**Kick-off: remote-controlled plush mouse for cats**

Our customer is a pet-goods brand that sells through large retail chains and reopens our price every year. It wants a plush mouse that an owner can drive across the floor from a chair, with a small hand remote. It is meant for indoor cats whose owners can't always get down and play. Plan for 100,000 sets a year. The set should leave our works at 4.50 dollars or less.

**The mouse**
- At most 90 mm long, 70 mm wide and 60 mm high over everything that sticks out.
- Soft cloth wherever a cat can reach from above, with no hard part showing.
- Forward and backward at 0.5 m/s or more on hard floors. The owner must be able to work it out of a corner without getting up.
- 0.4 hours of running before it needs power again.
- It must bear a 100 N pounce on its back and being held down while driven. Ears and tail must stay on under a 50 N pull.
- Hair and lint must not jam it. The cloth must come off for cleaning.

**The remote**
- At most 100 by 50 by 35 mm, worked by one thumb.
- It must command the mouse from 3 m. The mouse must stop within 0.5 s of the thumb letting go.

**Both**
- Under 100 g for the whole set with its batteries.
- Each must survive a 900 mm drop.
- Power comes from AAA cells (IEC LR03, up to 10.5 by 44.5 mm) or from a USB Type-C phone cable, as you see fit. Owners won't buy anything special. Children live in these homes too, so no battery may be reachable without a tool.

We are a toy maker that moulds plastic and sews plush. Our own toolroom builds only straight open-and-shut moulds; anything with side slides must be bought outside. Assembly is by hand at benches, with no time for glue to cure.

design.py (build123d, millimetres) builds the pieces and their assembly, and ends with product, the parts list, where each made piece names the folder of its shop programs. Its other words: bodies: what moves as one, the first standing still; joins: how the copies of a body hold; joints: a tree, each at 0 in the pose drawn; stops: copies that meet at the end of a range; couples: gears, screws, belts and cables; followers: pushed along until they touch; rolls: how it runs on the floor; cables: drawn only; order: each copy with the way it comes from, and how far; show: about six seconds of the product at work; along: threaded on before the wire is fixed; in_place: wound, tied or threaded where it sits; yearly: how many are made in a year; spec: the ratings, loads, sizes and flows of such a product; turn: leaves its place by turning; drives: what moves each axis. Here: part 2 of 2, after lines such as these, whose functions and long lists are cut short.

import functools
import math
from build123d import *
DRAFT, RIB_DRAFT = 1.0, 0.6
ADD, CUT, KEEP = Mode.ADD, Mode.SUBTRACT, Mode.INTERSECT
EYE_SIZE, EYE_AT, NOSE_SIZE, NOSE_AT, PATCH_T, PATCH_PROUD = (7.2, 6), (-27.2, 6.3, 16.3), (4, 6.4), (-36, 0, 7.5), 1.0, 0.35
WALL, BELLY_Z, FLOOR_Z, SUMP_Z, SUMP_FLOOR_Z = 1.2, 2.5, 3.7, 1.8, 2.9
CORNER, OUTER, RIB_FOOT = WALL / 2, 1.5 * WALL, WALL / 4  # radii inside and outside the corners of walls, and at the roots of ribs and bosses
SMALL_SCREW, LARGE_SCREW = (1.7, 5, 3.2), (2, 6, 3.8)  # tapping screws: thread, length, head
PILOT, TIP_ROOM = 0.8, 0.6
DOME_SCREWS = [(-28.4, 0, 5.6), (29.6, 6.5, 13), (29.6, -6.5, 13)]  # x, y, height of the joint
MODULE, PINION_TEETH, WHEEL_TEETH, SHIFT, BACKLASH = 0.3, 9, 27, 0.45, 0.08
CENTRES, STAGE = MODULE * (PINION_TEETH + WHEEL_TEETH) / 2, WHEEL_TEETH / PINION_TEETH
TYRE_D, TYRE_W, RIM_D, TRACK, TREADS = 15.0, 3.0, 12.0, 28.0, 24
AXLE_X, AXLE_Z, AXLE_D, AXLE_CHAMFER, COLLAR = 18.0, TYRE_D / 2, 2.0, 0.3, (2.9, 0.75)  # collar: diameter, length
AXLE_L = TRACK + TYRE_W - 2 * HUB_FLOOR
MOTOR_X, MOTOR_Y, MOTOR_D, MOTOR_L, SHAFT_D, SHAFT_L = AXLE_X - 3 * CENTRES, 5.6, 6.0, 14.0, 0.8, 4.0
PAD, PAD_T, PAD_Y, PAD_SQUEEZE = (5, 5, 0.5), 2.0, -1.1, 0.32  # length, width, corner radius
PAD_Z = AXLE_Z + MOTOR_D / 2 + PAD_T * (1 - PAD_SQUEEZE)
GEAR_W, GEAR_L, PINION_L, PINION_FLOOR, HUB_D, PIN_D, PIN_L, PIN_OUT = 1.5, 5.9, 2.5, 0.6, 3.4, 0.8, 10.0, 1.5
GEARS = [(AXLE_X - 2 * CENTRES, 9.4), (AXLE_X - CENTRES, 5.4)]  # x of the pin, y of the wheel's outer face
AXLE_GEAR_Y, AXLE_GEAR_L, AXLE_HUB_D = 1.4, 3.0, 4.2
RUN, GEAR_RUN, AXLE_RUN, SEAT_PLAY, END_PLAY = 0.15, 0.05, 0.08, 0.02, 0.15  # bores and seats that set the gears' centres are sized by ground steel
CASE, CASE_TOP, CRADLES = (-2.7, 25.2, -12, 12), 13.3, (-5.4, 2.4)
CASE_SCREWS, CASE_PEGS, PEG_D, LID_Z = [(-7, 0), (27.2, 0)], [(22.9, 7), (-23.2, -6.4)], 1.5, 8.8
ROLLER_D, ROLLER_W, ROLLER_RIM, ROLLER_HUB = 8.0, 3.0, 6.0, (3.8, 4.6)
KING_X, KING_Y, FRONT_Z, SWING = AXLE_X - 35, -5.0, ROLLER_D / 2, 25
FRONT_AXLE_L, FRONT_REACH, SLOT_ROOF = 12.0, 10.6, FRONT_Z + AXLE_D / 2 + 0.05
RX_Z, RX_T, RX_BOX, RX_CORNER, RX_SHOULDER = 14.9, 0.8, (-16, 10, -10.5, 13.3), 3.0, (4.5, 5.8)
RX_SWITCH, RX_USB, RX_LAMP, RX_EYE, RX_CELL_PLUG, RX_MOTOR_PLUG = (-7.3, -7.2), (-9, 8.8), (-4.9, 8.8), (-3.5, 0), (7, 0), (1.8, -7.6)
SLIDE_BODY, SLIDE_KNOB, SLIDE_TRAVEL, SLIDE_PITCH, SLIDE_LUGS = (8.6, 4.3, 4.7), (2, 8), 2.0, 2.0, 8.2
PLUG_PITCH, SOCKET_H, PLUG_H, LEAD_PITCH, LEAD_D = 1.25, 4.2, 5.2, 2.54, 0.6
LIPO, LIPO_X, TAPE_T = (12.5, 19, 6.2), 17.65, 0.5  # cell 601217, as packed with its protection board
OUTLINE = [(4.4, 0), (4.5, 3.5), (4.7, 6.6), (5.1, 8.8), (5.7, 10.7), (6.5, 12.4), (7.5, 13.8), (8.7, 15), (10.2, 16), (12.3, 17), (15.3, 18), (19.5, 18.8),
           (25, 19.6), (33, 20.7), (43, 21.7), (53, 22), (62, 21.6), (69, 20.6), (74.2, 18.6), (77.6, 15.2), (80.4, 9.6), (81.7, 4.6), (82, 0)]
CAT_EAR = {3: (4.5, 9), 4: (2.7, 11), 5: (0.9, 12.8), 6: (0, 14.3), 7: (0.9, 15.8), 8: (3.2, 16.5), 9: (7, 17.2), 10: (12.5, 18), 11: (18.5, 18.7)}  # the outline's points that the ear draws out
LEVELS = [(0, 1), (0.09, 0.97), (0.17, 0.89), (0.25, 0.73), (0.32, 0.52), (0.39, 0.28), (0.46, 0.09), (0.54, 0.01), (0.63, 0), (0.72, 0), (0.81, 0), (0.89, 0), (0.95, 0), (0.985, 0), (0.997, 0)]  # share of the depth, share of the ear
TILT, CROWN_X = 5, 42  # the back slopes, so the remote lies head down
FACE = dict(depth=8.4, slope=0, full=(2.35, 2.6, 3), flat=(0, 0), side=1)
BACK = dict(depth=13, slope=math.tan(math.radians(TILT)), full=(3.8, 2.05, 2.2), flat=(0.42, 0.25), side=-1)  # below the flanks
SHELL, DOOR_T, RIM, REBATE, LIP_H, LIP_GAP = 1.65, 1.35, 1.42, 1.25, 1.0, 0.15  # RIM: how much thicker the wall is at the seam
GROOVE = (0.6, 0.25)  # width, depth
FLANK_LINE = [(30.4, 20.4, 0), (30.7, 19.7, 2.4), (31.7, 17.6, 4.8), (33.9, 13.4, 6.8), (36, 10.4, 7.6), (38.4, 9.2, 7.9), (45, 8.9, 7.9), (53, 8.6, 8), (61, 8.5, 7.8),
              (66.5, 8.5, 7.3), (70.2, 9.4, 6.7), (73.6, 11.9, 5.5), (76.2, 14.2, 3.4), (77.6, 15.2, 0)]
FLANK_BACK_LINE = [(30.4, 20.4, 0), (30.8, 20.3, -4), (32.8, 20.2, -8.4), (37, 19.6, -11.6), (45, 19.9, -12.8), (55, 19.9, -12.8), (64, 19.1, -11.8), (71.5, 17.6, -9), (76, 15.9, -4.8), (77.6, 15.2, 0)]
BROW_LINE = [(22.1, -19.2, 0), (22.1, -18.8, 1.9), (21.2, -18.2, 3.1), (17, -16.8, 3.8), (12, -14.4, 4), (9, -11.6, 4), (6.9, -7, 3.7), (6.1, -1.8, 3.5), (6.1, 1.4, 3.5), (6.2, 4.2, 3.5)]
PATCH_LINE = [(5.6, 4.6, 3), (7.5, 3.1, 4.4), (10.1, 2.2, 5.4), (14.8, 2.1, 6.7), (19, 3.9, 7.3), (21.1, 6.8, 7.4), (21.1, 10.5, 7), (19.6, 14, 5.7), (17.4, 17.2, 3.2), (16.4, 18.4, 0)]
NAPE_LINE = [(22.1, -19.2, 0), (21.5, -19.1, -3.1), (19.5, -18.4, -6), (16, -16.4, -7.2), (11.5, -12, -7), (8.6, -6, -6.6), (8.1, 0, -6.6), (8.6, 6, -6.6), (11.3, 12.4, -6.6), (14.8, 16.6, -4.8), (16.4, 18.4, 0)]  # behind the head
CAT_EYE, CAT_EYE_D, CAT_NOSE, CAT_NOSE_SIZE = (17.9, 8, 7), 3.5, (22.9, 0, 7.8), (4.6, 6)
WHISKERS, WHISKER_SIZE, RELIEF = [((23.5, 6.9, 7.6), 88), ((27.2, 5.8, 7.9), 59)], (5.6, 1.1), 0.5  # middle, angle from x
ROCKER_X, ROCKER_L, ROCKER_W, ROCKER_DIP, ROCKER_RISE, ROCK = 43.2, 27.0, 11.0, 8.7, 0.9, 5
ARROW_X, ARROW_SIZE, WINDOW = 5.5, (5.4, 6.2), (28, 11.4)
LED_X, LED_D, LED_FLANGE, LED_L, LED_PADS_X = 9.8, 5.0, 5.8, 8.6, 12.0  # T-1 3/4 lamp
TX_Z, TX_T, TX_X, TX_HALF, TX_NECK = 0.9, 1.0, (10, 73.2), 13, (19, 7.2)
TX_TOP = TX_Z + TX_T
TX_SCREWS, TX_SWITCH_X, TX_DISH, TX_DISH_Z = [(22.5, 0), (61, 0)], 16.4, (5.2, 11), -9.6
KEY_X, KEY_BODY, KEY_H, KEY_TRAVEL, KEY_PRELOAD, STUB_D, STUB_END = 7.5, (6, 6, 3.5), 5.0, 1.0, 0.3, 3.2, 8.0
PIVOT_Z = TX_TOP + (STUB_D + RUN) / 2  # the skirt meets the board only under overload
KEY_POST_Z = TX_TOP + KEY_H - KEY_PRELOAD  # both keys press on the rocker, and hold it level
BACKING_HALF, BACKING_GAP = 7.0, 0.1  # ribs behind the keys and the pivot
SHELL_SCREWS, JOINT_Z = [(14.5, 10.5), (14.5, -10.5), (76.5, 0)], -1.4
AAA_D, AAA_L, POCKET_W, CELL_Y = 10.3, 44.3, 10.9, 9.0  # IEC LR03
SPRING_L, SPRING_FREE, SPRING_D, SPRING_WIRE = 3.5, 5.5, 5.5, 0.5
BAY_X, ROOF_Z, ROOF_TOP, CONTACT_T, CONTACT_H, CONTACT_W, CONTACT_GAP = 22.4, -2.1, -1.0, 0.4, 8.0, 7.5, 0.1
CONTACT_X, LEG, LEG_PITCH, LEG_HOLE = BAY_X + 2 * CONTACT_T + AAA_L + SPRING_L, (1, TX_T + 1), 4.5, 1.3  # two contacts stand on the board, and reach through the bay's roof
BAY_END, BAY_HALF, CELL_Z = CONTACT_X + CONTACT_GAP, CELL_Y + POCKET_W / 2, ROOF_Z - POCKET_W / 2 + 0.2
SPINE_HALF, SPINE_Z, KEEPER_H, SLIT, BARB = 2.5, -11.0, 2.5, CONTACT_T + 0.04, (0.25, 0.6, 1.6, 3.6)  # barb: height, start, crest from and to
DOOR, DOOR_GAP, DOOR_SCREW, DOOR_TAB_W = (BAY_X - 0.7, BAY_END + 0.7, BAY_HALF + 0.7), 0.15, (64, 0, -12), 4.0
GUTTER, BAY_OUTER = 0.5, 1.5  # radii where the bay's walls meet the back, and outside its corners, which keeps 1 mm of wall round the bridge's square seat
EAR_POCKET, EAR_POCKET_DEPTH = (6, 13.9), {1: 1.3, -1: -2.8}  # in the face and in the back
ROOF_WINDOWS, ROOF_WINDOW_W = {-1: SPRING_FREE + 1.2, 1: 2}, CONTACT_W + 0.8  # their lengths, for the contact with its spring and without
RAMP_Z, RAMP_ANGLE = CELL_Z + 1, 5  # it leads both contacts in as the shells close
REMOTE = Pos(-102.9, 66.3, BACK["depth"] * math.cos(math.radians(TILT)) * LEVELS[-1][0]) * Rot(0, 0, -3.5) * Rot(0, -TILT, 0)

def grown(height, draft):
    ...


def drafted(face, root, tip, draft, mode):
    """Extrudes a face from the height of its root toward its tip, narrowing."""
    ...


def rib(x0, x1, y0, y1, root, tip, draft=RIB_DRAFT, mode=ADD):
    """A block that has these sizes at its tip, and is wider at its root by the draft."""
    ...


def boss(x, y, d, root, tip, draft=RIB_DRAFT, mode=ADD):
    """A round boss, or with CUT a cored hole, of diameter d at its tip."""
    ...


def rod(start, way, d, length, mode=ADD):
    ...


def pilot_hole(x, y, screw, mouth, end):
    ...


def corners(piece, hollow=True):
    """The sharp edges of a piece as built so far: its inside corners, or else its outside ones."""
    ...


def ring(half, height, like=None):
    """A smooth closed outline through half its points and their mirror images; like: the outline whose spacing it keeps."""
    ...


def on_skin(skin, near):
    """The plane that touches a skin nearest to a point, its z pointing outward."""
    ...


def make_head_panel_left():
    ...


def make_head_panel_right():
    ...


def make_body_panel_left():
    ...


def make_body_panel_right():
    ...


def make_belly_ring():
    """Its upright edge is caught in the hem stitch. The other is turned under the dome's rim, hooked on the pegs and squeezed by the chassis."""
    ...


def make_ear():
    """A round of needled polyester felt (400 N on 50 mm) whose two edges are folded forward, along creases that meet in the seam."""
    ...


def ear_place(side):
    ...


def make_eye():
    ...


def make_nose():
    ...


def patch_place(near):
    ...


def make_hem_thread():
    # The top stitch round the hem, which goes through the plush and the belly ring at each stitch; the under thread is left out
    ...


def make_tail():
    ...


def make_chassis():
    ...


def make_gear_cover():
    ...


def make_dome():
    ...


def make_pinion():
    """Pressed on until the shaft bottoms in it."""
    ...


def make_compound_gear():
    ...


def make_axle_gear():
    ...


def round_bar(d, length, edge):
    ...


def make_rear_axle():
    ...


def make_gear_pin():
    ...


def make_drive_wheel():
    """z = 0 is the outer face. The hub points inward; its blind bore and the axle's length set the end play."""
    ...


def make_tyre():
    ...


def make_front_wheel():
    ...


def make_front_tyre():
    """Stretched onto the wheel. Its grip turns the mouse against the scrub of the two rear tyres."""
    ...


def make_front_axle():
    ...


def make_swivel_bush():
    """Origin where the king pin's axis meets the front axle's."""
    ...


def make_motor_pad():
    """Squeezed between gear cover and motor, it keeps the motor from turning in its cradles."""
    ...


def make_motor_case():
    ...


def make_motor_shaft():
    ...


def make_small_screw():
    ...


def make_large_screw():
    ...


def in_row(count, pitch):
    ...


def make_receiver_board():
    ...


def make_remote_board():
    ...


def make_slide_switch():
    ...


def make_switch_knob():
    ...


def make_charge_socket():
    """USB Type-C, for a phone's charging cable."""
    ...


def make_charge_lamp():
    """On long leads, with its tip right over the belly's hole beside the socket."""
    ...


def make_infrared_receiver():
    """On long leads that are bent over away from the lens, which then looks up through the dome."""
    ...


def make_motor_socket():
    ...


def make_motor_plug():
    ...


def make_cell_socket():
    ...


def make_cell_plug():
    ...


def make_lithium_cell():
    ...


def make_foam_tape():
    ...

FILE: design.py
def make_emitter():
    """Origin behind the flange, the lens toward -x, the leads bent up into the board."""
    with BuildPart() as piece:
        rod((0, 0, 0), (-1, 0, 0), LED_FLANGE, 1)
        rod((0, 0, 0), (-1, 0, 0), LED_D, LED_L)
        fillet(piece.faces().sort_by(Axis.X)[0].edges(), LED_D / 2 - 0.05)
        for y in in_row(2, LEAD_PITCH):
            rib(0, LED_PADS_X - LED_X, y - 0.25, y + 0.25, -0.25, 0.25, 0)
            rib(LED_PADS_X - LED_X - 0.25, LED_PADS_X - LED_X + 0.25, y - 0.25, y + 0.25, -0.25, TX_TOP + 1, 0)
    return piece.part


def make_key_switch():
    l, w, h = KEY_BODY
    with BuildPart() as piece:
        rib(-l / 2, l / 2, -w / 2, w / 2, 0, h, 0)
        rod((0, 0, h - 0.4), (0, 0, 1), 3.6, 0.4, CUT)
        rod((0, 0, h - 1.05 - KEY_TRAVEL), (0, 0, 1), 4.4, KEY_TRAVEL + 0.65, CUT)
        for y in (-2, 2):
            rib(-3.4, 3.4, y - 0.35, y + 0.35, 0, 0.3, 0)
    return piece.part


def make_key_plunger():
    with BuildPart() as piece:
        rod((0, 0, KEY_BODY[2] - 1), (0, 0, 1), 4.3, 0.55)
        rod((0, 0, KEY_BODY[2] - 1), (0, 0, 1), 3.5, KEY_H - KEY_BODY[2] + 1)
    return piece.part


def make_aaa_cell():
    with BuildPart() as piece:
        add(round_bar(AAA_D, AAA_L - 1.2, 0.4))
        rod((0, 0, AAA_L - 1.2), (0, 0, 1), 3.7, 1.2)
    return piece.part


def make_cell_spring():
    with BuildPart() as piece:  # the room that the coil takes as fitted
        with BuildSketch():
            Circle(SPRING_D / 2)
            Circle(SPRING_D / 2 - SPRING_WIRE, mode=CUT)
        extrude(amount=SPRING_L)
    return piece.part


def both_halves(half):
    return half + [(-x, y, r) for x, y, r in half[::-1]]


def bridge_outline():
    """Corners (x, y, radius); y = 0 stands on the bay's roof, and two barbs bite into its walls."""
    x = BAY_HALF - 0.05
    return both_halves([(x, 0, CORNER - 0.05), (x, BARB[1], 0.2), (x + BARB[0], BARB[2], 0.2), (x + BARB[0], BARB[3], 0.2), (x, BARB[3] + 0.3, 0.2), (x, CONTACT_H, 1)])


def contact_outline():
    """y = 0 stands on the board, and two legs pass through it."""
    near, far = (LEG_PITCH - LEG[0]) / 2, (LEG_PITCH + LEG[0]) / 2
    return both_halves([(near, 0, 0.2), (near, -LEG[1], 0.4), (far, -LEG[1], 0.4), (far, 0, 0.2), (CONTACT_W / 2, 0, 0.3), (CONTACT_W / 2, TX_Z - ROOF_Z + CONTACT_H, 1.5)])


def contact(corners):
    with BuildPart() as piece:
        with BuildSketch() as flat:
            Polygon(*[c[:2] for c in corners], align=None)
            for x, y, r in corners:
                fillet(flat.vertices().sort_by_distance((x, y, 0))[0], r)
        extrude(amount=CONTACT_T)
    return piece.part


def make_cell_contact():
    return contact(contact_outline())


def make_bridge_contact():
    return contact(bridge_outline())


# ---- Remote: shells, door and rocker

def drawn_in(distance):
    """The plain outline, moved inward."""
    around = [(OUTLINE[1][0], -OUTLINE[1][1])] + OUTLINE + [(OUTLINE[-2][0], -OUTLINE[-2][1])]
    ways = [Vector(b[1] - a[1], a[0] - b[0]).normalized() for a, b in zip(around, around[2:])]
    return [(x + way.X * distance, y + way.Y * distance) for (x, y), way in zip(OUTLINE, ways)]


def contour(level, ear, wall, depth, slope, full, flat, side):
    """One contour of half the remote. full: how square it is at the flanks, head and tail; flat: the share of width and length that is flat."""
    share = lambda n, level_part: level_part + (1 - level_part) * (1 - level ** n) ** (1 / n) * (1 - 0.02 * level)
    half = []
    for k, (x, y) in enumerate(drawn_in(wall * RIM)):
        ear_x, ear_y = (x, y) if wall else CAT_EAR.get(k, (x, y))
        half.append((CROWN_X + (x - CROWN_X) * share(full[1 + (x > CROWN_X)], flat[1]) + (ear_x - x) * ear, y * share(full[0], flat[0]) + (ear_y - y) * ear))
    return ring(half, lambda x: side * level * (depth - wall + slope * x), OUTLINE if wall else [CAT_EAR.get(k, p) for k, p in enumerate(OUTLINE)])


@functools.cache
def skin(side, wall=0):
    """The face (1) or the back (-1) of the remote as a solid, or the room that a wall leaves in it."""
    levels = LEVELS[:8:2] + LEVELS[8:] if wall else LEVELS
    return Solid.make_loft([contour(*level, wall, **(FACE if side > 0 else BACK)) for level in levels])


def seam_outline(distance):
    return ring(drawn_in(distance), lambda x: 0, OUTLINE)


def groove(side, line):
    """A fine line in the skin; where it meets the seam it runs out past it."""
    path = Edge.make_spline([on_skin(skin(side), (x, y, z or 0.1 * side)).origin for x, y, z in line])
    count, sections = round(path.length / 1.5), []
    for k in range(count + 1):
        spot, way = on_skin(skin(side), path @ (k / count)), path % (k / count)
        past = way * (0.6 * (k / count * 2 - 1) if abs(spot.origin.Z) < 0.3 else 0)
        out, aside = spot.z_dir * GROOVE[1], spot.z_dir.cross(way).normalized() * GROOVE[0]
        sections.append(Wire.make_polygon([spot.origin + past + corner for corner in (-out, out + aside, out - aside)]))
    add(Solid.make_loft(sections), mode=CUT)


def both_sides(line):
    return [line, [(x, -y, z) for x, y, z in line]]


def relief(sketch, height, edge, sunk=0.7):
    """A raised figure with a rounded edge that stands on z = 0."""
    with BuildPart() as figure:
        extrude(Pos(0, 0, -sunk) * sketch, amount=height + sunk)
        fillet(figure.faces().sort_by(Axis.Z)[-1].edges(), edge)
    return figure.part


def three_cornered(length, width, corner):
    with BuildSketch() as figure:
        Polygon((-length * 0.4, -width / 2), (length * 0.6, 0), (-length * 0.4, width / 2), align=None)
        fillet(figure.vertices(), corner)
    return figure.face()


def slot(length, width):
    with BuildSketch() as figure:
        SlotOverall(length, width)
    return figure.face()


def emitter_seat():
    rod((0, 0, 0), (1, 0, 0), LED_D + 0.3, LED_X - 1, CUT)


def ear_pockets(half):
    """The cat's ears are cored out from the seam"""
    for side in (-1, 1):
        boss(EAR_POCKET[0], side * EAR_POCKET[1], 1.4, 0, EAR_POCKET_DEPTH[half], 12, CUT)


def make_front_shell():
    face = skin(1)
    top = FACE["depth"]
    with BuildPart() as fittings:  # bosses and cradles
        for x, y in TX_SCREWS:
            boss(x, y, 2.2 * SMALL_SCREW[0], top, TX_TOP)
        for x, y in SHELL_SCREWS:
            boss(x, y, 2.1 * LARGE_SCREW[0], top, 0)
        for side in (-1, 1):  # cradles of the rocker's stubs
            rib(ROCKER_X - 3, ROCKER_X + 3, side * (WINDOW[1] / 2 + 0.3), side * (WINDOW[1] / 2 + 1.5), top, TX_TOP)
        add(skin(1, SHELL / 2), mode=KEEP)
        for x, y in SHELL_SCREWS:
            boss(x, y, 2.1 * LARGE_SCREW[0] - 2 * grown(JOINT_Z, RIB_DRAFT), 0, JOINT_Z)
    with BuildPart() as piece:
        add(face)
        for line in both_sides(FLANK_LINE) + [BROW_LINE, PATCH_LINE]:
            groove(1, line)
        add(on_skin(face, CAT_NOSE) * relief(three_cornered(*CAT_NOSE_SIZE, 0.7), RELIEF + 0.3, 0.5))
        for side in (-1, 1):
            add(on_skin(face, (CAT_EYE[0], side * CAT_EYE[1], CAT_EYE[2])) * relief(Face(Wire.make_circle(CAT_EYE_D / 2)), RELIEF, 0.35))
            for (x, y, z), angle in WHISKERS:
                add(on_skin(face, (x, side * y, z)) * Rot(0, 0, side * angle) * relief(slot(*WHISKER_SIZE), RELIEF - 0.15, 0.3))
        add(skin(1, SHELL), mode=CUT)
        extrude(Face(seam_outline(REBATE)), amount=LIP_H + LIP_GAP, dir=(0, 0, 1), mode=CUT)
        add(fittings.part)
        drafted(Pos(ROCKER_X, 0) * slot(*WINDOW), TX_TOP, top + 1, 0, CUT)
        ear_pockets(1)
        emitter_seat()
        with BuildSketch(Plane.XZ):  # seats of the stubs, which the board closes
            SlotCenterPoint((ROCKER_X, TX_TOP), (ROCKER_X, PIVOT_Z), STUB_D + RUN)
        extrude(amount=STUB_END, both=True, mode=CUT)
        for x, y in TX_SCREWS:
            pilot_hole(x, y, SMALL_SCREW, TX_TOP, TX_Z + SMALL_SCREW[1] + TIP_ROOM)
        for x, y in SHELL_SCREWS:
            pilot_hole(x, y, LARGE_SCREW, JOINT_Z, JOINT_Z - WALL + LARGE_SCREW[1] + TIP_ROOM)
    return piece.part


def door_outline(gap):
    x0, x1, half = DOOR
    with BuildSketch() as outline:
        with Locations(((x0 + x1) / 2, 0)):
            RectangleRounded(x1 - x0 - 2 * gap, 2 * half - 2 * gap, 1.5 - gap)
    return outline.face()


DEEP = -22  # below the remote's back


def finger_dish(more):
    """Its outline where the draft begins, below the remote's back."""
    return Pos(TX_SWITCH_X, 0) * Rot(0, 0, 90) * slot(*[size + 2 * (more + grown(DEEP - TX_DISH_Z, RIB_DRAFT)) for size in TX_DISH[::-1]])


def rear_room():
    """The hollow of the rear shell, round the battery bay and the wells; its rounded edges are the shell's fillets"""
    with BuildPart() as bay:
        rib(BAY_X - WALL, BAY_END + WALL + 0.3, -BAY_HALF - WALL, BAY_HALF + WALL, DEEP, ROOF_TOP)
        fillet(bay.edges().filter_by_position(Axis.Z, DEEP + 1, 0), BAY_OUTER)
        rib(BAY_X - WALL - 0.6, BAY_X + 0.3, -SPINE_HALF, SPINE_HALF, DEEP, 0, 0, CUT)  # for the door's tab
    with BuildPart() as room:
        add(skin(-1, SHELL))
        add(bay.part, mode=CUT)
        fillet([e for e in corners(room, hollow=False) if e.center().Z < CELL_Z and abs(e.center().Y) > SPINE_HALF + 1], GUTTER)
        drafted(finger_dish(WALL - 0.3), DEEP, TX_DISH_Z + WALL, RIB_DRAFT, CUT)
        for x, y in SHELL_SCREWS:
            boss(x, y, LARGE_SCREW[2] + 2.4, DEEP, JOINT_Z, mode=CUT)
        rib(BAY_END + WALL, SHELL_SCREWS[2][0] - LARGE_SCREW[2] / 2, -1.8, 1.8, DEEP, JOINT_Z - WALL, mode=CUT)  # ties the tail's well to the bay
        fillet([e for e in corners(room, hollow=False) if e.center().Z < ROOF_Z and e.center().X < BAY_X and abs(e.center().Y) > TX_DISH[1] / 2 + 2], CORNER)
    return room.part


def battery_room():
    """For two AAA cells (IEC LR03). Its corners are round but at the head, where the bridge contact seats"""
    with BuildPart() as room:
        rib(BAY_X, BAY_END, -BAY_HALF, BAY_HALF, DEEP, ROOF_Z)
        for side in (-1, 1):
            rib(BAY_X + SLIT + WALL, BAY_END + 0.3, side * SPINE_HALF, side * (CELL_Y - POCKET_W / 2), ROOF_Z, SPINE_Z, mode=CUT)
        boss(*DOOR_SCREW[:2], 2 * SPINE_HALF + 0.4, ROOF_Z, DOOR_SCREW[2], mode=CUT)
        fillet([e for e in corners(room, hollow=False) if e.center().X > BAY_X + SLIT and e.bounding_box().max.Z > CELL_Z], CORNER)
        for side in (-1, 1):  # they keep the bridge's foot, clear of the cell's shoulder
            rib(BAY_X + SLIT, BAY_X + SLIT + 0.9, side * (BAY_HALF - 0.8), side * (BAY_HALF + 0.5), ROOF_Z, ROOF_Z - KEEPER_H, mode=CUT)
    return room.part


def make_rear_shell():
    room, bay = rear_room(), battery_room()
    with BuildPart() as recess:  # for the door
        drafted(door_outline(0), ROOF_Z - 5, DEEP, 0, ADD)
        add(skin(-1, DOOR_T), mode=CUT)
    with BuildPart() as piece:
        add(skin(-1))
        for line in both_sides(FLANK_BACK_LINE) + [NAPE_LINE]:
            groove(-1, line)
        extrude(Face(seam_outline(REBATE + LIP_GAP), [seam_outline(SHELL * RIM - 0.02)]), amount=LIP_H, dir=(0, 0, 1))
        for hollow in (room, recess.part, bay):
            add(hollow, mode=CUT)
        rib(DOOR[0], BAY_X + 0.3, -SPINE_HALF, SPINE_HALF, DEEP, 0, 0, CUT)  # the tab's way through the door's ledge
        for side in (-1, 1):
            y0, y1 = side * CELL_Y - ROOF_WINDOW_W / 2, side * CELL_Y + ROOF_WINDOW_W / 2
            rib(BAY_END - ROOF_WINDOWS[side], BAY_END, y0, y1, ROOF_Z, 0, 0, CUT)
            rib(BAY_END - 1, BAY_END, y0, y1, 0, RAMP_Z, RAMP_ANGLE, CUT)
        for x in in_row(3, KEY_X):  # they lead a hard press from the board into the bay's spines
            rib(ROCKER_X + x - 0.5, ROCKER_X + x + 0.5, -BACKING_HALF, BACKING_HALF, ROOF_TOP, TX_Z - BACKING_GAP)
        roots = piece.edges().filter_by_position(Axis.Z, ROOF_TOP - 0.01, ROOF_TOP + 0.01).filter_by_position(Axis.Y, -BACKING_HALF - 1, BACKING_HALF + 1)
        fillet(roots.filter_by_position(Axis.X, ROCKER_X - KEY_X - 1, ROCKER_X + KEY_X + 1), RIB_FOOT)
        pilot_hole(*DOOR_SCREW[:2], LARGE_SCREW, DOOR_SCREW[2], ROOF_Z - 1)
        for x, y in SHELL_SCREWS:
            boss(x, y, LARGE_SCREW[2] + 0.4, DEEP, JOINT_Z - WALL, mode=CUT)
            rod((x, y, JOINT_Z - WALL), (0, 0, 1), LARGE_SCREW[0] + 0.3, WALL, CUT)
        ear_pockets(-1)
        emitter_seat()
        drafted(finger_dish(0), DEEP, TX_DISH_Z, RIB_DRAFT, CUT)
        half = (SLIDE_KNOB[0] + SLIDE_TRAVEL) / 2 + 0.6
        rib(TX_SWITCH_X - 1.6, TX_SWITCH_X + 1.6, -half, half, DEEP, JOINT_Z, 0, CUT)
    return piece.part


def door_tab_z():
    return on_skin(skin(-1, SHELL), (DOOR[0], 0, -12)).origin.Z + 0.55


def make_battery_door():
    (x, y, z), tab_z = DOOR_SCREW, door_tab_z()
    with BuildPart() as fittings:  # what stands on the door
        boss(x, y, LARGE_SCREW[2] + 2.4, DEEP, z)
        for u in (-12, 10):  # ribs that keep the cells in place
            rib((BAY_X + BAY_END) / 2 + u - 0.5, (BAY_X + BAY_END) / 2 + u + 0.5, -BAY_HALF + 2, BAY_HALF - 2, DEEP, CELL_Z - POCKET_W / 2)
        rib(DOOR[0] + DOOR_GAP, BAY_X + 1, -DOOR_TAB_W / 2, DOOR_TAB_W / 2, DEEP, tab_z + 1.1, 0)
        add(skin(-1, SHELL / 2), mode=KEEP)
    with BuildPart() as piece:
        add(skin(-1))
        add(skin(-1, DOOR_T), mode=CUT)
        drafted(door_outline(DOOR_GAP), ROOF_Z, DEEP, 0, KEEP)
        add(fittings.part)
        rib(DOOR[0] - 1.2, BAY_X + 1, -DOOR_TAB_W / 2, DOOR_TAB_W / 2, tab_z, tab_z + 1.1, 0)
        boss(x, y, LARGE_SCREW[2] + 0.4, DEEP, z - WALL, mode=CUT)
        rod((x, y, z - WALL), (0, 0, 1), LARGE_SCREW[0] + 0.1, WALL, CUT)
    return piece.part


def make_rocker():
    """Origin on the pivot."""
    dip, lean = ROCKER_DIP - PIVOT_Z, math.degrees(math.atan(ROCKER_RISE / (ROCKER_L / 2)))
    with BuildPart() as piece:
        drafted(slot(ROCKER_L, ROCKER_W), 0, dip + 2, RIB_DRAFT, ADD)
        with BuildSketch(Plane.XZ):
            Polygon((0, dip), (ROCKER_L, dip + 2 * ROCKER_RISE), (ROCKER_L, dip + 5), (-ROCKER_L, dip + 5), (-ROCKER_L, dip + 2 * ROCKER_RISE), align=None)
        extrude(amount=ROCKER_W, both=True, mode=CUT)
        fillet([e for e in piece.edges() if e.bounding_box().min.Z > dip - 0.1 and e.bounding_box().size.X > 1], 0.6)
        drafted(slot(ROCKER_L - 2 * WALL, ROCKER_W - 2 * WALL), 0, dip - 1, DRAFT, CUT)  # hollow, with two posts and two stubs
        for side in (-1, 1):
            add(Rot(0, 0, 90 - 90 * side) * Pos(0, 0, dip) * Rot(0, -lean, 0) * Pos(ARROW_X, 0) * relief(three_cornered(*ARROW_SIZE, 0.7), RELIEF, 0.35, 0.3))
            boss(side * KEY_X, 0, 1.8, dip - 1, KEY_POST_Z - PIVOT_Z, DRAFT)
            rod((0, side * (ROCKER_W / 2 - WALL + 0.1), 0), (0, side, 0), STUB_D, STUB_END - ROCKER_W / 2 + WALL - 0.3)
        fillet([e for e in piece.edges().filter_by(GeomType.CIRCLE) if abs(e.center().Z - (KEY_POST_Z - PIVOT_Z)) < 0.01], 0.7)
    return piece.part


def across(x, y, z=AXLE_Z, way=-1):
    """Lays a piece's z across the mouse."""
    return Pos(x, y, z) * Rot(-90 * way, 0, 0)


def along(x, y, z, way):
    """Lays a piece's z along the remote, with its y toward the battery door."""
    return REMOTE * Location(Plane((x, y, z), x_dir=(0, -way, 0), z_dir=(way, 0, 0)))


UNDER = Rot(180, 0, 0)
RX_TOP, SIDES = RX_Z + RX_T, (-1, 1)
TX_SWITCH = REMOTE * Pos(TX_SWITCH_X, 0, TX_Z) * Rot(0, 0, 90)
ON = Pos(-SLIDE_TRAVEL / 2, 0, 0)
CELL_PLUG = Pos(*RX_CELL_PLUG, RX_TOP) * Rot(0, 0, -90)
MOTOR_PLUG = Pos(*RX_MOTOR_PLUG, RX_TOP) * Rot(0, 0, 180)

if __name__ == "__main__":
    small_screw, large_screw, slide_switch, switch_knob = make_small_screw(), make_large_screw(), make_slide_switch(), make_switch_knob()
    ear, eye, drive_wheel, tyre, compound_gear, gear_pin = make_ear(), make_eye(), make_drive_wheel(), make_tyre(), make_compound_gear(), make_gear_pin()
    key_switch, key_plunger, aaa_cell, cell_spring, cell_contact = make_key_switch(), make_key_plunger(), make_aaa_cell(), make_cell_spring(), make_cell_contact()
    assembly = Compound(children=[
        Location() * make_chassis(),  # Chassis-1
        Location() * make_gear_cover(),  # Gear cover-1
        Location() * make_dome(),  # Dome-1
        across(MOTOR_X, MOTOR_Y, way=1) * make_motor_case(),  # Motor case-1
        across(MOTOR_X, MOTOR_Y, way=1) * make_motor_shaft(),  # Motor shaft-1
        across(MOTOR_X, MOTOR_Y + SHAFT_L + PINION_FLOOR) * make_pinion(),  # Pinion-1
        *[across(x, y) * compound_gear for x, y in GEARS],  # Compound gear
        *[across(x, y + PIN_OUT) * gear_pin for x, y in GEARS],  # Gear pin
        across(AXLE_X, AXLE_GEAR_Y) * make_axle_gear(),  # Axle gear-1
        across(AXLE_X, AXLE_L / 2) * make_rear_axle(),  # Rear axle-1
        *[across(AXLE_X, side * (TRACK + TYRE_W) / 2, way=-side) * drive_wheel for side in SIDES],  # Drive wheel
        *[across(AXLE_X, side * (TRACK + TYRE_W) / 2, way=-side) * tyre for side in SIDES],  # Tyre
        Pos(KING_X, KING_Y, FRONT_Z) * make_swivel_bush(),  # Swivel bush-1
        across(KING_X, KING_Y + FRONT_REACH, FRONT_Z) * make_front_axle(),  # Front axle-1
        across(KING_X, 0, FRONT_Z) * make_front_wheel(),  # Front wheel-1
        across(KING_X, ROLLER_W / 2, FRONT_Z) * make_front_tyre(),  # Front tyre-1
        Pos(MOTOR_X, PAD_Y, PAD_Z - PAD_T) * make_motor_pad(),  # Motor pad-1
        *[Pos(x, y, LID_Z + WALL) * small_screw for x, y in CASE_SCREWS],  # Small screw
        *[Pos(x, y, z - WALL) * UNDER * small_screw for x, y, z in DOME_SCREWS],  # Small screw
        Pos(0, 0, RX_Z) * make_receiver_board(),  # Receiver board-1
        Pos(*RX_SWITCH, RX_Z) * slide_switch,  # Slide switch-1
        Pos(*RX_SWITCH, RX_Z) * ON * switch_knob,  # Switch knob-1
        Pos(*RX_USB, RX_Z) * make_charge_socket(),  # Charge socket-1
        Pos(*RX_LAMP, RX_Z) * make_charge_lamp(),  # Charge lamp-1
        Pos(*RX_EYE, RX_TOP) * make_infrared_receiver(),  # Infrared receiver-1
        CELL_PLUG * make_cell_socket(),  # Cell socket-1
        CELL_PLUG * make_cell_plug(),  # Cell plug-1
        MOTOR_PLUG * make_motor_socket(),  # Motor socket-1
        MOTOR_PLUG * make_motor_plug(),  # Motor plug-1
        Pos(LIPO_X, 0, CASE_TOP) * make_foam_tape(),  # Foam tape-1
        Pos(LIPO_X, 0, CASE_TOP + TAPE_T) * make_lithium_cell(),  # Lithium cell-1
        Location() * make_head_panel_left(),  # Head panel left-1
        Location() * make_head_panel_right(),  # Head panel right-1
        Location() * make_body_panel_left(),  # Body panel left-1
        Location() * make_body_panel_right(),  # Body panel right-1
        Location() * make_belly_ring(),  # Belly ring-1
        Location() * make_hem_thread(),  # Hem thread-1
        *[ear_place(side) * ear for side in SIDES],  # Ear
        *[patch_place((EYE_AT[0], side * EYE_AT[1], EYE_AT[2])) * eye for side in SIDES],  # Eye
        patch_place(NOSE_AT) * make_nose(),  # Nose-1
        Location() * make_tail(),  # Tail-1
        REMOTE * make_front_shell(),  # Front shell-1
        REMOTE * make_rear_shell(),  # Rear shell-1
        REMOTE * make_battery_door(),  # Battery door-1
        REMOTE * Pos(ROCKER_X, 0, PIVOT_Z) * make_rocker(),  # Rocker-1
        REMOTE * Pos(0, 0, TX_Z) * make_remote_board(),  # Remote board-1
        REMOTE * Pos(LED_X, 0, 0) * make_emitter(),  # Emitter-1
        *[REMOTE * Pos(ROCKER_X + side * KEY_X, 0, TX_TOP) * key_switch for side in SIDES],  # Key switch
        *[REMOTE * Pos(ROCKER_X + side * KEY_X, 0, TX_TOP - KEY_PRELOAD) * key_plunger for side in SIDES],  # Key plunger
        TX_SWITCH * slide_switch,  # Slide switch-2

        TX_SWITCH * ON * switch_knob,  # Switch knob-2
        along(BAY_X, 0, ROOF_Z, 1) * make_bridge_contact(),  # Bridge contact-1
        *[along(CONTACT_X, side * CELL_Y, TX_Z, -1) * cell_contact for side in SIDES],  # Cell contact
        along(CONTACT_X - CONTACT_T, -CELL_Y, CELL_Z, -1) * cell_spring,  # Cell spring-1
        along(BAY_X + CONTACT_T, CELL_Y, CELL_Z, 1) * cell_spring,  # Cell spring-2
        along(CONTACT_X - CONTACT_T - SPRING_L, -CELL_Y, CELL_Z, -1) * aaa_cell,  # AAA cell-1
        along(BAY_X + CONTACT_T + SPRING_L, CELL_Y, CELL_Z, 1) * aaa_cell,  # AAA cell-2
        *[REMOTE * Pos(x, y, TX_Z) * UNDER * small_screw for x, y in TX_SCREWS],  # Small screw
        *[REMOTE * Pos(x, y, JOINT_Z - WALL) * UNDER * large_screw for x, y in SHELL_SCREWS],  # Large screw
        REMOTE * Pos(DOOR_SCREW) * Pos(0, 0, -WALL) * UNDER * large_screw,  # Large screw-4
    ])


def in_remote(x, y, z):
    return list((REMOTE * Pos(x, y, z)).position)


def remote_way(x, y, z):
    return list(Vector(in_remote(x, y, z)) - REMOTE.position)


def copies(name, *numbers):
    return [f"{name}-{n}" for n in numbers]


def put(*names, way=(0, 0, 1), travel=40):
    return {"put": list(names), "from": list(way), "travel": travel}


def rolled_in(name, x, angle):
    """A wheel whose seat is at x comes down beside the pinion before it, goes into mesh, and rolls round it into its seat."""
    pitch_point, aside = (x - MODULE * WHEEL_TEETH / 2, 0, AXLE_Z), Vector(0.8, 0, 0).rotate(Axis.Y, -angle)
    return {"put": [name], "turn": {"at": list(pitch_point), "axis": [0, -1, 0], "angle": angle}, "path": [list(aside), [0, 0, 40]]}


def cable(d, finish, points):
    spots = [Vector(*p) for p in points]
    ways = [(spots[min(k + 1, len(spots) - 1)] - spots[max(k - 1, 0)]).normalized() for k in range(len(spots))]
    return {"d": d, "finish": finish, "through": [["frame", list(p), list(w)] for p, w in zip(spots, ways)]}


def motor_lead(side):
    x, y, top = MOTOR_X + side * PLUG_PITCH / 2, RX_MOTOR_PLUG[1] - 0.45, RX_TOP + PLUG_H
    return [(x, MOTOR_Y - MOTOR_L, AXLE_Z), (x, CASE[2] + 1.5, AXLE_Z), (x, CASE[2] - 0.6, AXLE_Z + 0.2), (x, CASE[2] - 2.6, AXLE_Z + 3), (x, CASE[2] - 1.4, RX_TOP + 2),
            (x, y - 3.6, top + 0.6), (x, y - 1.8, top + 2), (x, y - 0.1, top + 0.7), (x, y, top)]


def cell_lead(k):
    """Out of the cell's taped end, ahead of the dome's rib, and over the cell to the plug."""
    x, y, end, z, top = LIPO_X - LIPO[0] / 2 + 1.6 + 0.7 * k, PLUG_PITCH * k, -LIPO[1] / 2, CASE_TOP + TAPE_T + LIPO[2] / 2 + 0.6, RX_TOP + PLUG_H
    plug = RX_CELL_PLUG[0] + 0.45
    return [(x, end, z), (x, end - 1, z + 0.2), (x, end - 2.4, z + 2), (x, end - 1, z + 4), (x, y - 5, top + 1.8), (x - 1.8, y - 1, top + 2.8), (plug + 1.8, y, top + 2.8), (plug + 0.1, y, top + 1), (plug, y, top)]


FACE_UP, FACE_DOWN, DOWN, LEFT, RIGHT = remote_way(0, 0, 1), remote_way(0, 0, -1), (0, 0, -1), (0, -1, 0), (0, 1, 0)
GREY, TAN, FELT_ORANGE = "#999a97 plastic", "#c99b6b fabric", "#ffa530 felt"
MOTOR = "coreless brushed DC motor 6 x 14, knurled shaft, 3.7 V, 22000 rpm free, 0.3 mN m and 0.2 A at stall"
SLIDE, KEY = "slide switch SPDT 0.5 A, 8 mm knob", "tactile switch 6 x 6 x 5 with a rubber dome, 2.5 N, 1.0 travel"
PANELS = ["Head panel left-1", "Head panel right-1", "Body panel left-1", "Body panel right-1"]


def made(name, material, finish, **more):
    return {name: {"folder": name.lower().replace(" ", "_"), "material": material, "finish": finish, **more}}


def bought(name, article, finish, grams, **more):
    return {name: {"bought": article, "finish": finish, "grams": grams, **more}}


def hinge(name, on, at, axis=(0, 1, 0), **more):
    return {"name": name, "type": "hinge", "on": on, "moves": name, "at": list(at), "axis": list(axis), **more}


def slide(name, at, axis, travel, **more):
    return {"name": name, "type": "slide", "on": "frame", "moves": name, "at": list(at), "axis": list(axis), "range": travel, **more}


product = {
    "name": "Remote-controlled plush mouse cat toy with infrared remote",
    "yearly": 100000,
    "pieces": {
        **made("Chassis", "ABS", "white plastic"), **made("Gear cover", "ABS", "white plastic"),
        **made("Dome", "ABS", "#e6e2d6 plastic"),  # a translucent grade, which lets infrared through
        **made("Pinion", "acetal (POM)", "white plastic"), **made("Compound gear", "acetal (POM)", "white plastic"), **made("Axle gear", "acetal (POM)", "white plastic"),
        **made("Rear axle", "cold-heading steel 23MnB4, quenched and tempered to 640 MPa yield", "nickel"), **made("Front axle", "cold-heading steel C10C", "nickel"),
        **made("Swivel bush", "acetal (POM)", "white plastic"), **made("Front tyre", "rubber NR", "black rubber"), **made("Motor pad", "foam", "black foam"),
        **made("Drive wheel", "ABS", "white plastic"), **made("Tyre", "rubber NR", "black rubber"), **made("Front wheel", "acetal (POM)", "white plastic"),
        # Both controllers are bought programmed, and their firmware is no part of this design
        **made("Receiver board", "FR4", "green plastic"), **made("Remote board", "FR4", "green plastic"), **made("Foam tape", "foam", "white foam"),
        **{k: v for name in PANELS + ["Belly ring-1"] for k, v in made(name[:-2], "fabric", TAN).items()},
        **made("Ear", "felt", FELT_ORANGE), **made("Eye", "fabric", "#4d3f2b fabric"), **made("Nose", "fabric", "#f2b566 fabric"),
        **made("Front shell", "ABS", GREY), **made("Rear shell", "ABS", GREY), **made("Battery door", "ABS", GREY), **made("Rocker", "ABS", "#f58536 plastic"),
        **made("Cell contact", "spring steel", "nickel"), **made("Bridge contact", "spring steel", "nickel"), **made("Cell spring", "stainless steel 304", "nickel"),
        **bought("Tail", "satin polyester cord 2.5 mm, knotted", "#f29a2e fabric", 0.3, material="fabric"),
        **bought("Hem thread", "polyester sewing thread, tex 70", "#a87a45 fabric", 0.04, material="fabric"),
        **bought("Motor case", MOTOR, "nickel", 1.7), **bought("Motor shaft", MOTOR, "steel", 0.06),
        **bought("Slide switch", SLIDE, "nickel", 0.5), **bought("Switch knob", SLIDE, "black plastic", 0.06),
        **bought("Key switch", KEY, "black plastic", 0.2), **bought("Key plunger", KEY, "black plastic", 0.03),
        **bought("Charge socket", "USB Type-C receptacle, 6 pins, upright, 13 high, 5 V 3 A", "nickel", 0.9),
        **bought("Charge lamp", "LED 3 mm, red, 20 mA, long leads", "red plastic", 0.1),
        **bought("Infrared receiver", "infrared receiver TSOP38238, 38 kHz", "black plastic", 0.3),
        **bought("Emitter", "infrared LED 5 mm, water clear, 940 nm, 100 mA, 200 mA pulsed, 10 deg half angle, 150 mW/sr", "clear", 0.3),
        **bought("Cell socket", "header 1.25 mm, 3-way, Molex 53047-0310", "white plastic", 0.1), **bought("Cell plug", "plug 1.25 mm, 3-way, Molex 51021-0300", "white plastic", 0.06),
        **bought("Motor socket", "header 1.25 mm, 2-way, Molex 53047-0210", "white plastic", 0.08), **bought("Motor plug", "plug 1.25 mm, 2-way, Molex 51021-0200", "white plastic", 0.05),
        **bought("Lithium cell", "lithium polymer battery 601217, 3.7 V 0.08 Ah, 10C, with protection circuit and thermistor", "aluminium", 2.3),
        "AAA cell": {"bought": "CELL AAA", "grams": 11.5}, "Gear pin": {"bought": f"ISO2338 {PIN_D:g}x{PIN_L:g}"},
        "Small screw": {"bought": "TAPPING {}x{}".format(*SMALL_SCREW)}, "Large screw": {"bought": "TAPPING {}x{}".format(*LARGE_SCREW)},
    },
    "bodies": {
        "frame": ["Chassis-1"],
        "rear axle": ["Rear axle-1", "Axle gear-1", *copies("Drive wheel", 1, 2), *copies("Tyre", 1, 2)],
        "second gear": ["Compound gear-2"], "first gear": ["Compound gear-1"], "rotor": ["Motor shaft-1", "Pinion-1"],
        "front swivel": ["Swivel bush-1"], "front wheel": ["Front axle-1", "Front wheel-1", "Front tyre-1"], "mouse switch": ["Switch knob-1"],
        "rocker": ["Rocker-1"], "forward key": ["Key plunger-1"], "reverse key": ["Key plunger-2"], "remote switch": ["Switch knob-2"],
    },
    "joins": [
        # The hubs are pressed onto knurls. The tyres are not pressed but stretched onto their rims
        ["Pinion-1", "Motor shaft-1", "press"], ["Axle gear-1", "Rear axle-1", "press"],
        *[[f"Drive wheel-{n}", other, "press"] for n in (1, 2) for other in ("Rear axle-1", f"Tyre-{n}")],
        ["Front wheel-1", "Front axle-1", "press"], ["Front wheel-1", "Front tyre-1", "press"],
        ["Motor pad-1", "Gear cover-1", "glue"], ["Foam tape-1", "Gear cover-1", "glue"], ["Lithium cell-1", "Foam tape-1", "glue"],  # self-adhesive foam
        *[[part, "Receiver board-1", "solder"] for part in ("Slide switch-1", "Charge socket-1", "Charge lamp-1", "Infrared receiver-1", "Cell socket-1", "Motor socket-1")],
        ["Cell plug-1", "Cell socket-1", "press"], ["Motor plug-1", "Motor socket-1", "press"],  # friction locks, which a hand pulls apart
        *[[PANELS[a], PANELS[b], "sew"] for a, b in ((0, 1), (2, 3), (0, 2), (1, 3))], *[[part, panel, "sew"] for part in ("Belly ring-1", "Hem thread-1") for panel in PANELS],
        ["Hem thread-1", "Belly ring-1", "sew"], ["Belly ring-1", "Dome-1", "clamp"],  # the three screws draw dome and chassis shut on it, and six pegs pass through it
        # Ears and tail pass through the seams, and are stitched across
        *[[part, PANELS[k], "sew"] for part, seam in (("Ear-1", (0, 2)), ("Ear-2", (1, 3)), ("Eye-1", (0,)), ("Eye-2", (1,)), ("Nose-1", (0, 1)), ("Tail-1", (2, 3))) for k in seam],
        *[[part, "Remote board-1", "solder"] for part in ("Emitter-1", "Slide switch-2", *copies("Key switch", 1, 2), *copies("Cell contact", 1, 2))],
        ["Bridge contact-1", "Rear shell-1", "press"],  # a flat plate whose barbs bite into the bay's walls
        ["Cell spring-1", "Cell contact-1", "solder"], ["Cell spring-2", "Bridge contact-1", "solder"],
    ],
    "joints": [
        hinge("rear axle", "frame", (AXLE_X, 0, AXLE_Z)),
        hinge("second gear", "frame", (*GEARS[1], AXLE_Z)), hinge("first gear", "frame", (*GEARS[0], AXLE_Z)), hinge("rotor", "frame", (MOTOR_X, MOTOR_Y, AXLE_Z)),
        hinge("front swivel", "frame", (KING_X, KING_Y, FRONT_Z + 3), (0, 0, 1), range=[0, SWING], holds_by="load"),  # the rolling axle drags itself to one stop going forward, to the other in reverse
        hinge("front wheel", "front swivel", (KING_X, 0, FRONT_Z)),
        slide("mouse switch", (*RX_SWITCH, RX_Z - 3), (1, 0, 0), [0, SLIDE_TRAVEL], holds_by=["Switch knob-1", "Slide switch-1"]),
        hinge("rocker", "frame", in_remote(ROCKER_X, 0, PIVOT_Z), remote_way(0, 1, 0), range=[-ROCK, ROCK], holds_by="hand"),  # the keys return it to level; 3.4 N on an arrow bottoms one
        slide("forward key", in_remote(ROCKER_X - KEY_X, 0, TX_TOP + 3), FACE_UP, [KEY_PRELOAD - KEY_TRAVEL, KEY_PRELOAD]),
        slide("reverse key", in_remote(ROCKER_X + KEY_X, 0, TX_TOP + 3), FACE_UP, [KEY_PRELOAD - KEY_TRAVEL, KEY_PRELOAD]),
        slide("remote switch", in_remote(TX_SWITCH_X, 0, TX_Z - 3), remote_way(0, 1, 0), [0, SLIDE_TRAVEL], holds_by=["Switch knob-2", "Slide switch-2"]),
    ],
    "stops": [*[{"joint": "front swivel", "at": at, "between": ["Front axle-1", "Chassis-1"]} for at in (0, SWING)],
              *[{"joint": "rocker", "at": at, "between": ["Rocker-1", key]} for at, key in ((-ROCK, "Key plunger-1"), (ROCK, "Key plunger-2"))]],
    "couples": [{"follows": "second gear", "drive": "rear axle", "ratio": -STAGE, "between": ["Compound gear-2", "Axle gear-1"]},
                {"follows": "first gear", "drive": "second gear", "ratio": -STAGE, "between": ["Compound gear-1", "Compound gear-2"]},
                {"follows": "rotor", "drive": "first gear", "ratio": -STAGE, "between": ["Pinion-1", "Compound gear-1"]}],
    "followers": [{"joint": "forward key", "between": ["Key plunger-1", "Rocker-1"], "toward": 1}, {"joint": "reverse key", "between": ["Key plunger-2", "Rocker-1"], "toward": 1}],
    "drives": [{"joint": "rear axle", "by": ["Motor case-1", "Motor shaft-1"], "rated": 0.0019, "peak": 0.0054, "speed": 4440}],
    "rolls": {"along": [-1, 0, 0], "wheels": [["rear axle", "Tyre-1"], ["front wheel", "Front tyre-1"]], "driven_by": "rear axle"},
    # Mouse, 3.7 V from the lithium cell, 0.2 A at stall: cell plug, slide switch, controller and bridge; the bridge feeds the motor through the motor plug.
    # The infrared receiver is soldered in and feeds the controller, which stops the motor 0.2 s after the last code.
    # The controller also reads a shunt in the bridge's supply: after 0.5 s above 0.13 A it cuts the motor until the key is let go.
    # Charging, 5 V, 50 mA from a USB-C cable: socket in the belly, TVS array, charger, cell plug; the lamp beside the socket goes out when the cell is full.
    # Remote, 3 V from two AAA cells, 0.15 A, without wires: contacts on the board, resettable fuse, reverse guard, slide switch, encoder, keys and emitter.
    "cables": [
        *[cable(LEAD_D, finish, motor_lead(side)) for side, finish in zip(SIDES, ("red plastic", "blue plastic"))],
        *[cable(LEAD_D, finish, cell_lead(k)) for k, finish in zip((-1, 0, 1), ("yellow plastic", "black plastic", "red plastic"))],
    ],
    "order": [
        put("Chassis-1"),
        # Motor, gears and axle are greased and go into their open seats one by one; a gear is held by both ends of its pin
        {"group": "motor", "steps": [put("Motor case-1", "Motor shaft-1"), put("Pinion-1", way=RIGHT)]}, put("@motor"),
        {"group": "first gear", "steps": [put("Compound gear-1"), put("Gear pin-1", way=RIGHT)]}, rolled_in("@first gear", GEARS[0][0], 15),
        {"group": "second gear", "steps": [put("Compound gear-2"), put("Gear pin-2", way=RIGHT)]}, rolled_in("@second gear", GEARS[1][0], 15),
        {"group": "axle", "steps": [put("Rear axle-1"), put("Axle gear-1", way=RIGHT), put("Drive wheel-1", way=LEFT), put("Drive wheel-2", way=RIGHT), put("Tyre-1", way=LEFT), put("Tyre-2", way=RIGHT)]},
        rolled_in("@axle", AXLE_X, 20),
        {"group": "roller", "steps": [put("Front axle-1"), put("Front wheel-1", way=RIGHT), put("Front tyre-1", way=RIGHT), put("Swivel bush-1", way=LEFT)]}, put("@roller"),
        {"group": "cover", "steps": [put("Gear cover-1"), put("Motor pad-1", way=DOWN)]}, put("@cover"), put(*copies("Small screw", 1, 2)), put("Foam tape-1"), put("Lithium cell-1"),
        {"group": "receiver", "steps": [put("Receiver board-1"), put("Infrared receiver-1", "Cell socket-1", "Motor socket-1"), put("Slide switch-1", "Switch knob-1", way=DOWN), put("Charge socket-1", "Charge lamp-1", way=DOWN)]},
        put("@receiver"), put("Cell plug-1", "Motor plug-1"),
        # The cover is sewn before anything stiff goes in. Its belly ring hangs open while the dome is pushed in, and is then turned under the rim onto the pegs
        {"group": "plush", "steps": [put(PANELS[2]), put(PANELS[3], way=RIGHT), put(PANELS[0], way=(-1, 0, 0)), put(PANELS[1], way=RIGHT),
                                     put(*copies("Eye", 1, 2), "Nose-1", way=(-1, 0, 1)), put(*copies("Ear", 1, 2)), put("Tail-1"),
                                     put("Belly ring-1", way=DOWN), {"put": ["Hem thread-1"], "in_place": "threaded"}]},
        {"group": "body", "steps": [put("Dome-1"), put("@plush")]}, put("@body"), put(*copies("Small screw", 3, 4, 5), way=DOWN),
        {"group": "minus", "steps": [put("Cell contact-1"), put("Cell spring-1", way=remote_way(-1, 0, 0))]},
        {"group": "transmitter", "steps": [put("Remote board-1"), put("Key switch-1", "Key plunger-1", way=FACE_UP), put("Key switch-2", "Key plunger-2", way=FACE_UP),
                                           put("Emitter-1", way=FACE_DOWN), put("Slide switch-2", "Switch knob-2", way=FACE_DOWN), put("@minus", way=FACE_DOWN), put("Cell contact-2", way=FACE_DOWN)]},
        {"group": "bridge", "steps": [put("Bridge contact-1"), put("Cell spring-2", way=remote_way(1, 0, 0))]},
        {"group": "back", "steps": [put("Rear shell-1"), put("@bridge", way=FACE_DOWN)]},
        {"group": "remote", "steps": [
            put("Front shell-1"), put("Rocker-1", way=FACE_DOWN), put("@transmitter", way=FACE_DOWN), put(*copies("Small screw", 6, 7), way=FACE_DOWN),
            put("@back", way=FACE_DOWN), put(*copies("Large screw", 1, 2, 3), way=FACE_DOWN), put(*copies("AAA cell", 1, 2), way=FACE_DOWN),
            {"put": ["Battery door-1"], "turn": {"at": in_remote(DOOR[0], 0, -12.5), "axis": remote_way(0, 1, 0), "angle": 12}, "path": [remote_way(3, 0, -0.7), remote_way(0, 0, -30)]},
            put("Large screw-4", way=FACE_DOWN)]},
        put("@remote"),
    ],
    "show": [{"move": {"rocker": -ROCK}, "seconds": 0.4}, {"move": {"rear axle": -900}, "seconds": 1.8}, {"move": {"rocker": ROCK, "front swivel": SWING}, "seconds": 0.6},
             {"move": {"rear axle": 0}, "seconds": 1.8}, {"move": {"rocker": 0, "front swivel": 0}, "seconds": 0.6}],
    "spec": {"grams": 83, "volts": 3.7, "watts": 0.5, "run_hours": 0.4, "drop_mm": 900, "loads": [{"on": "Dome-1", "newtons": 100, "way": [0, 0, -1]}]},
}
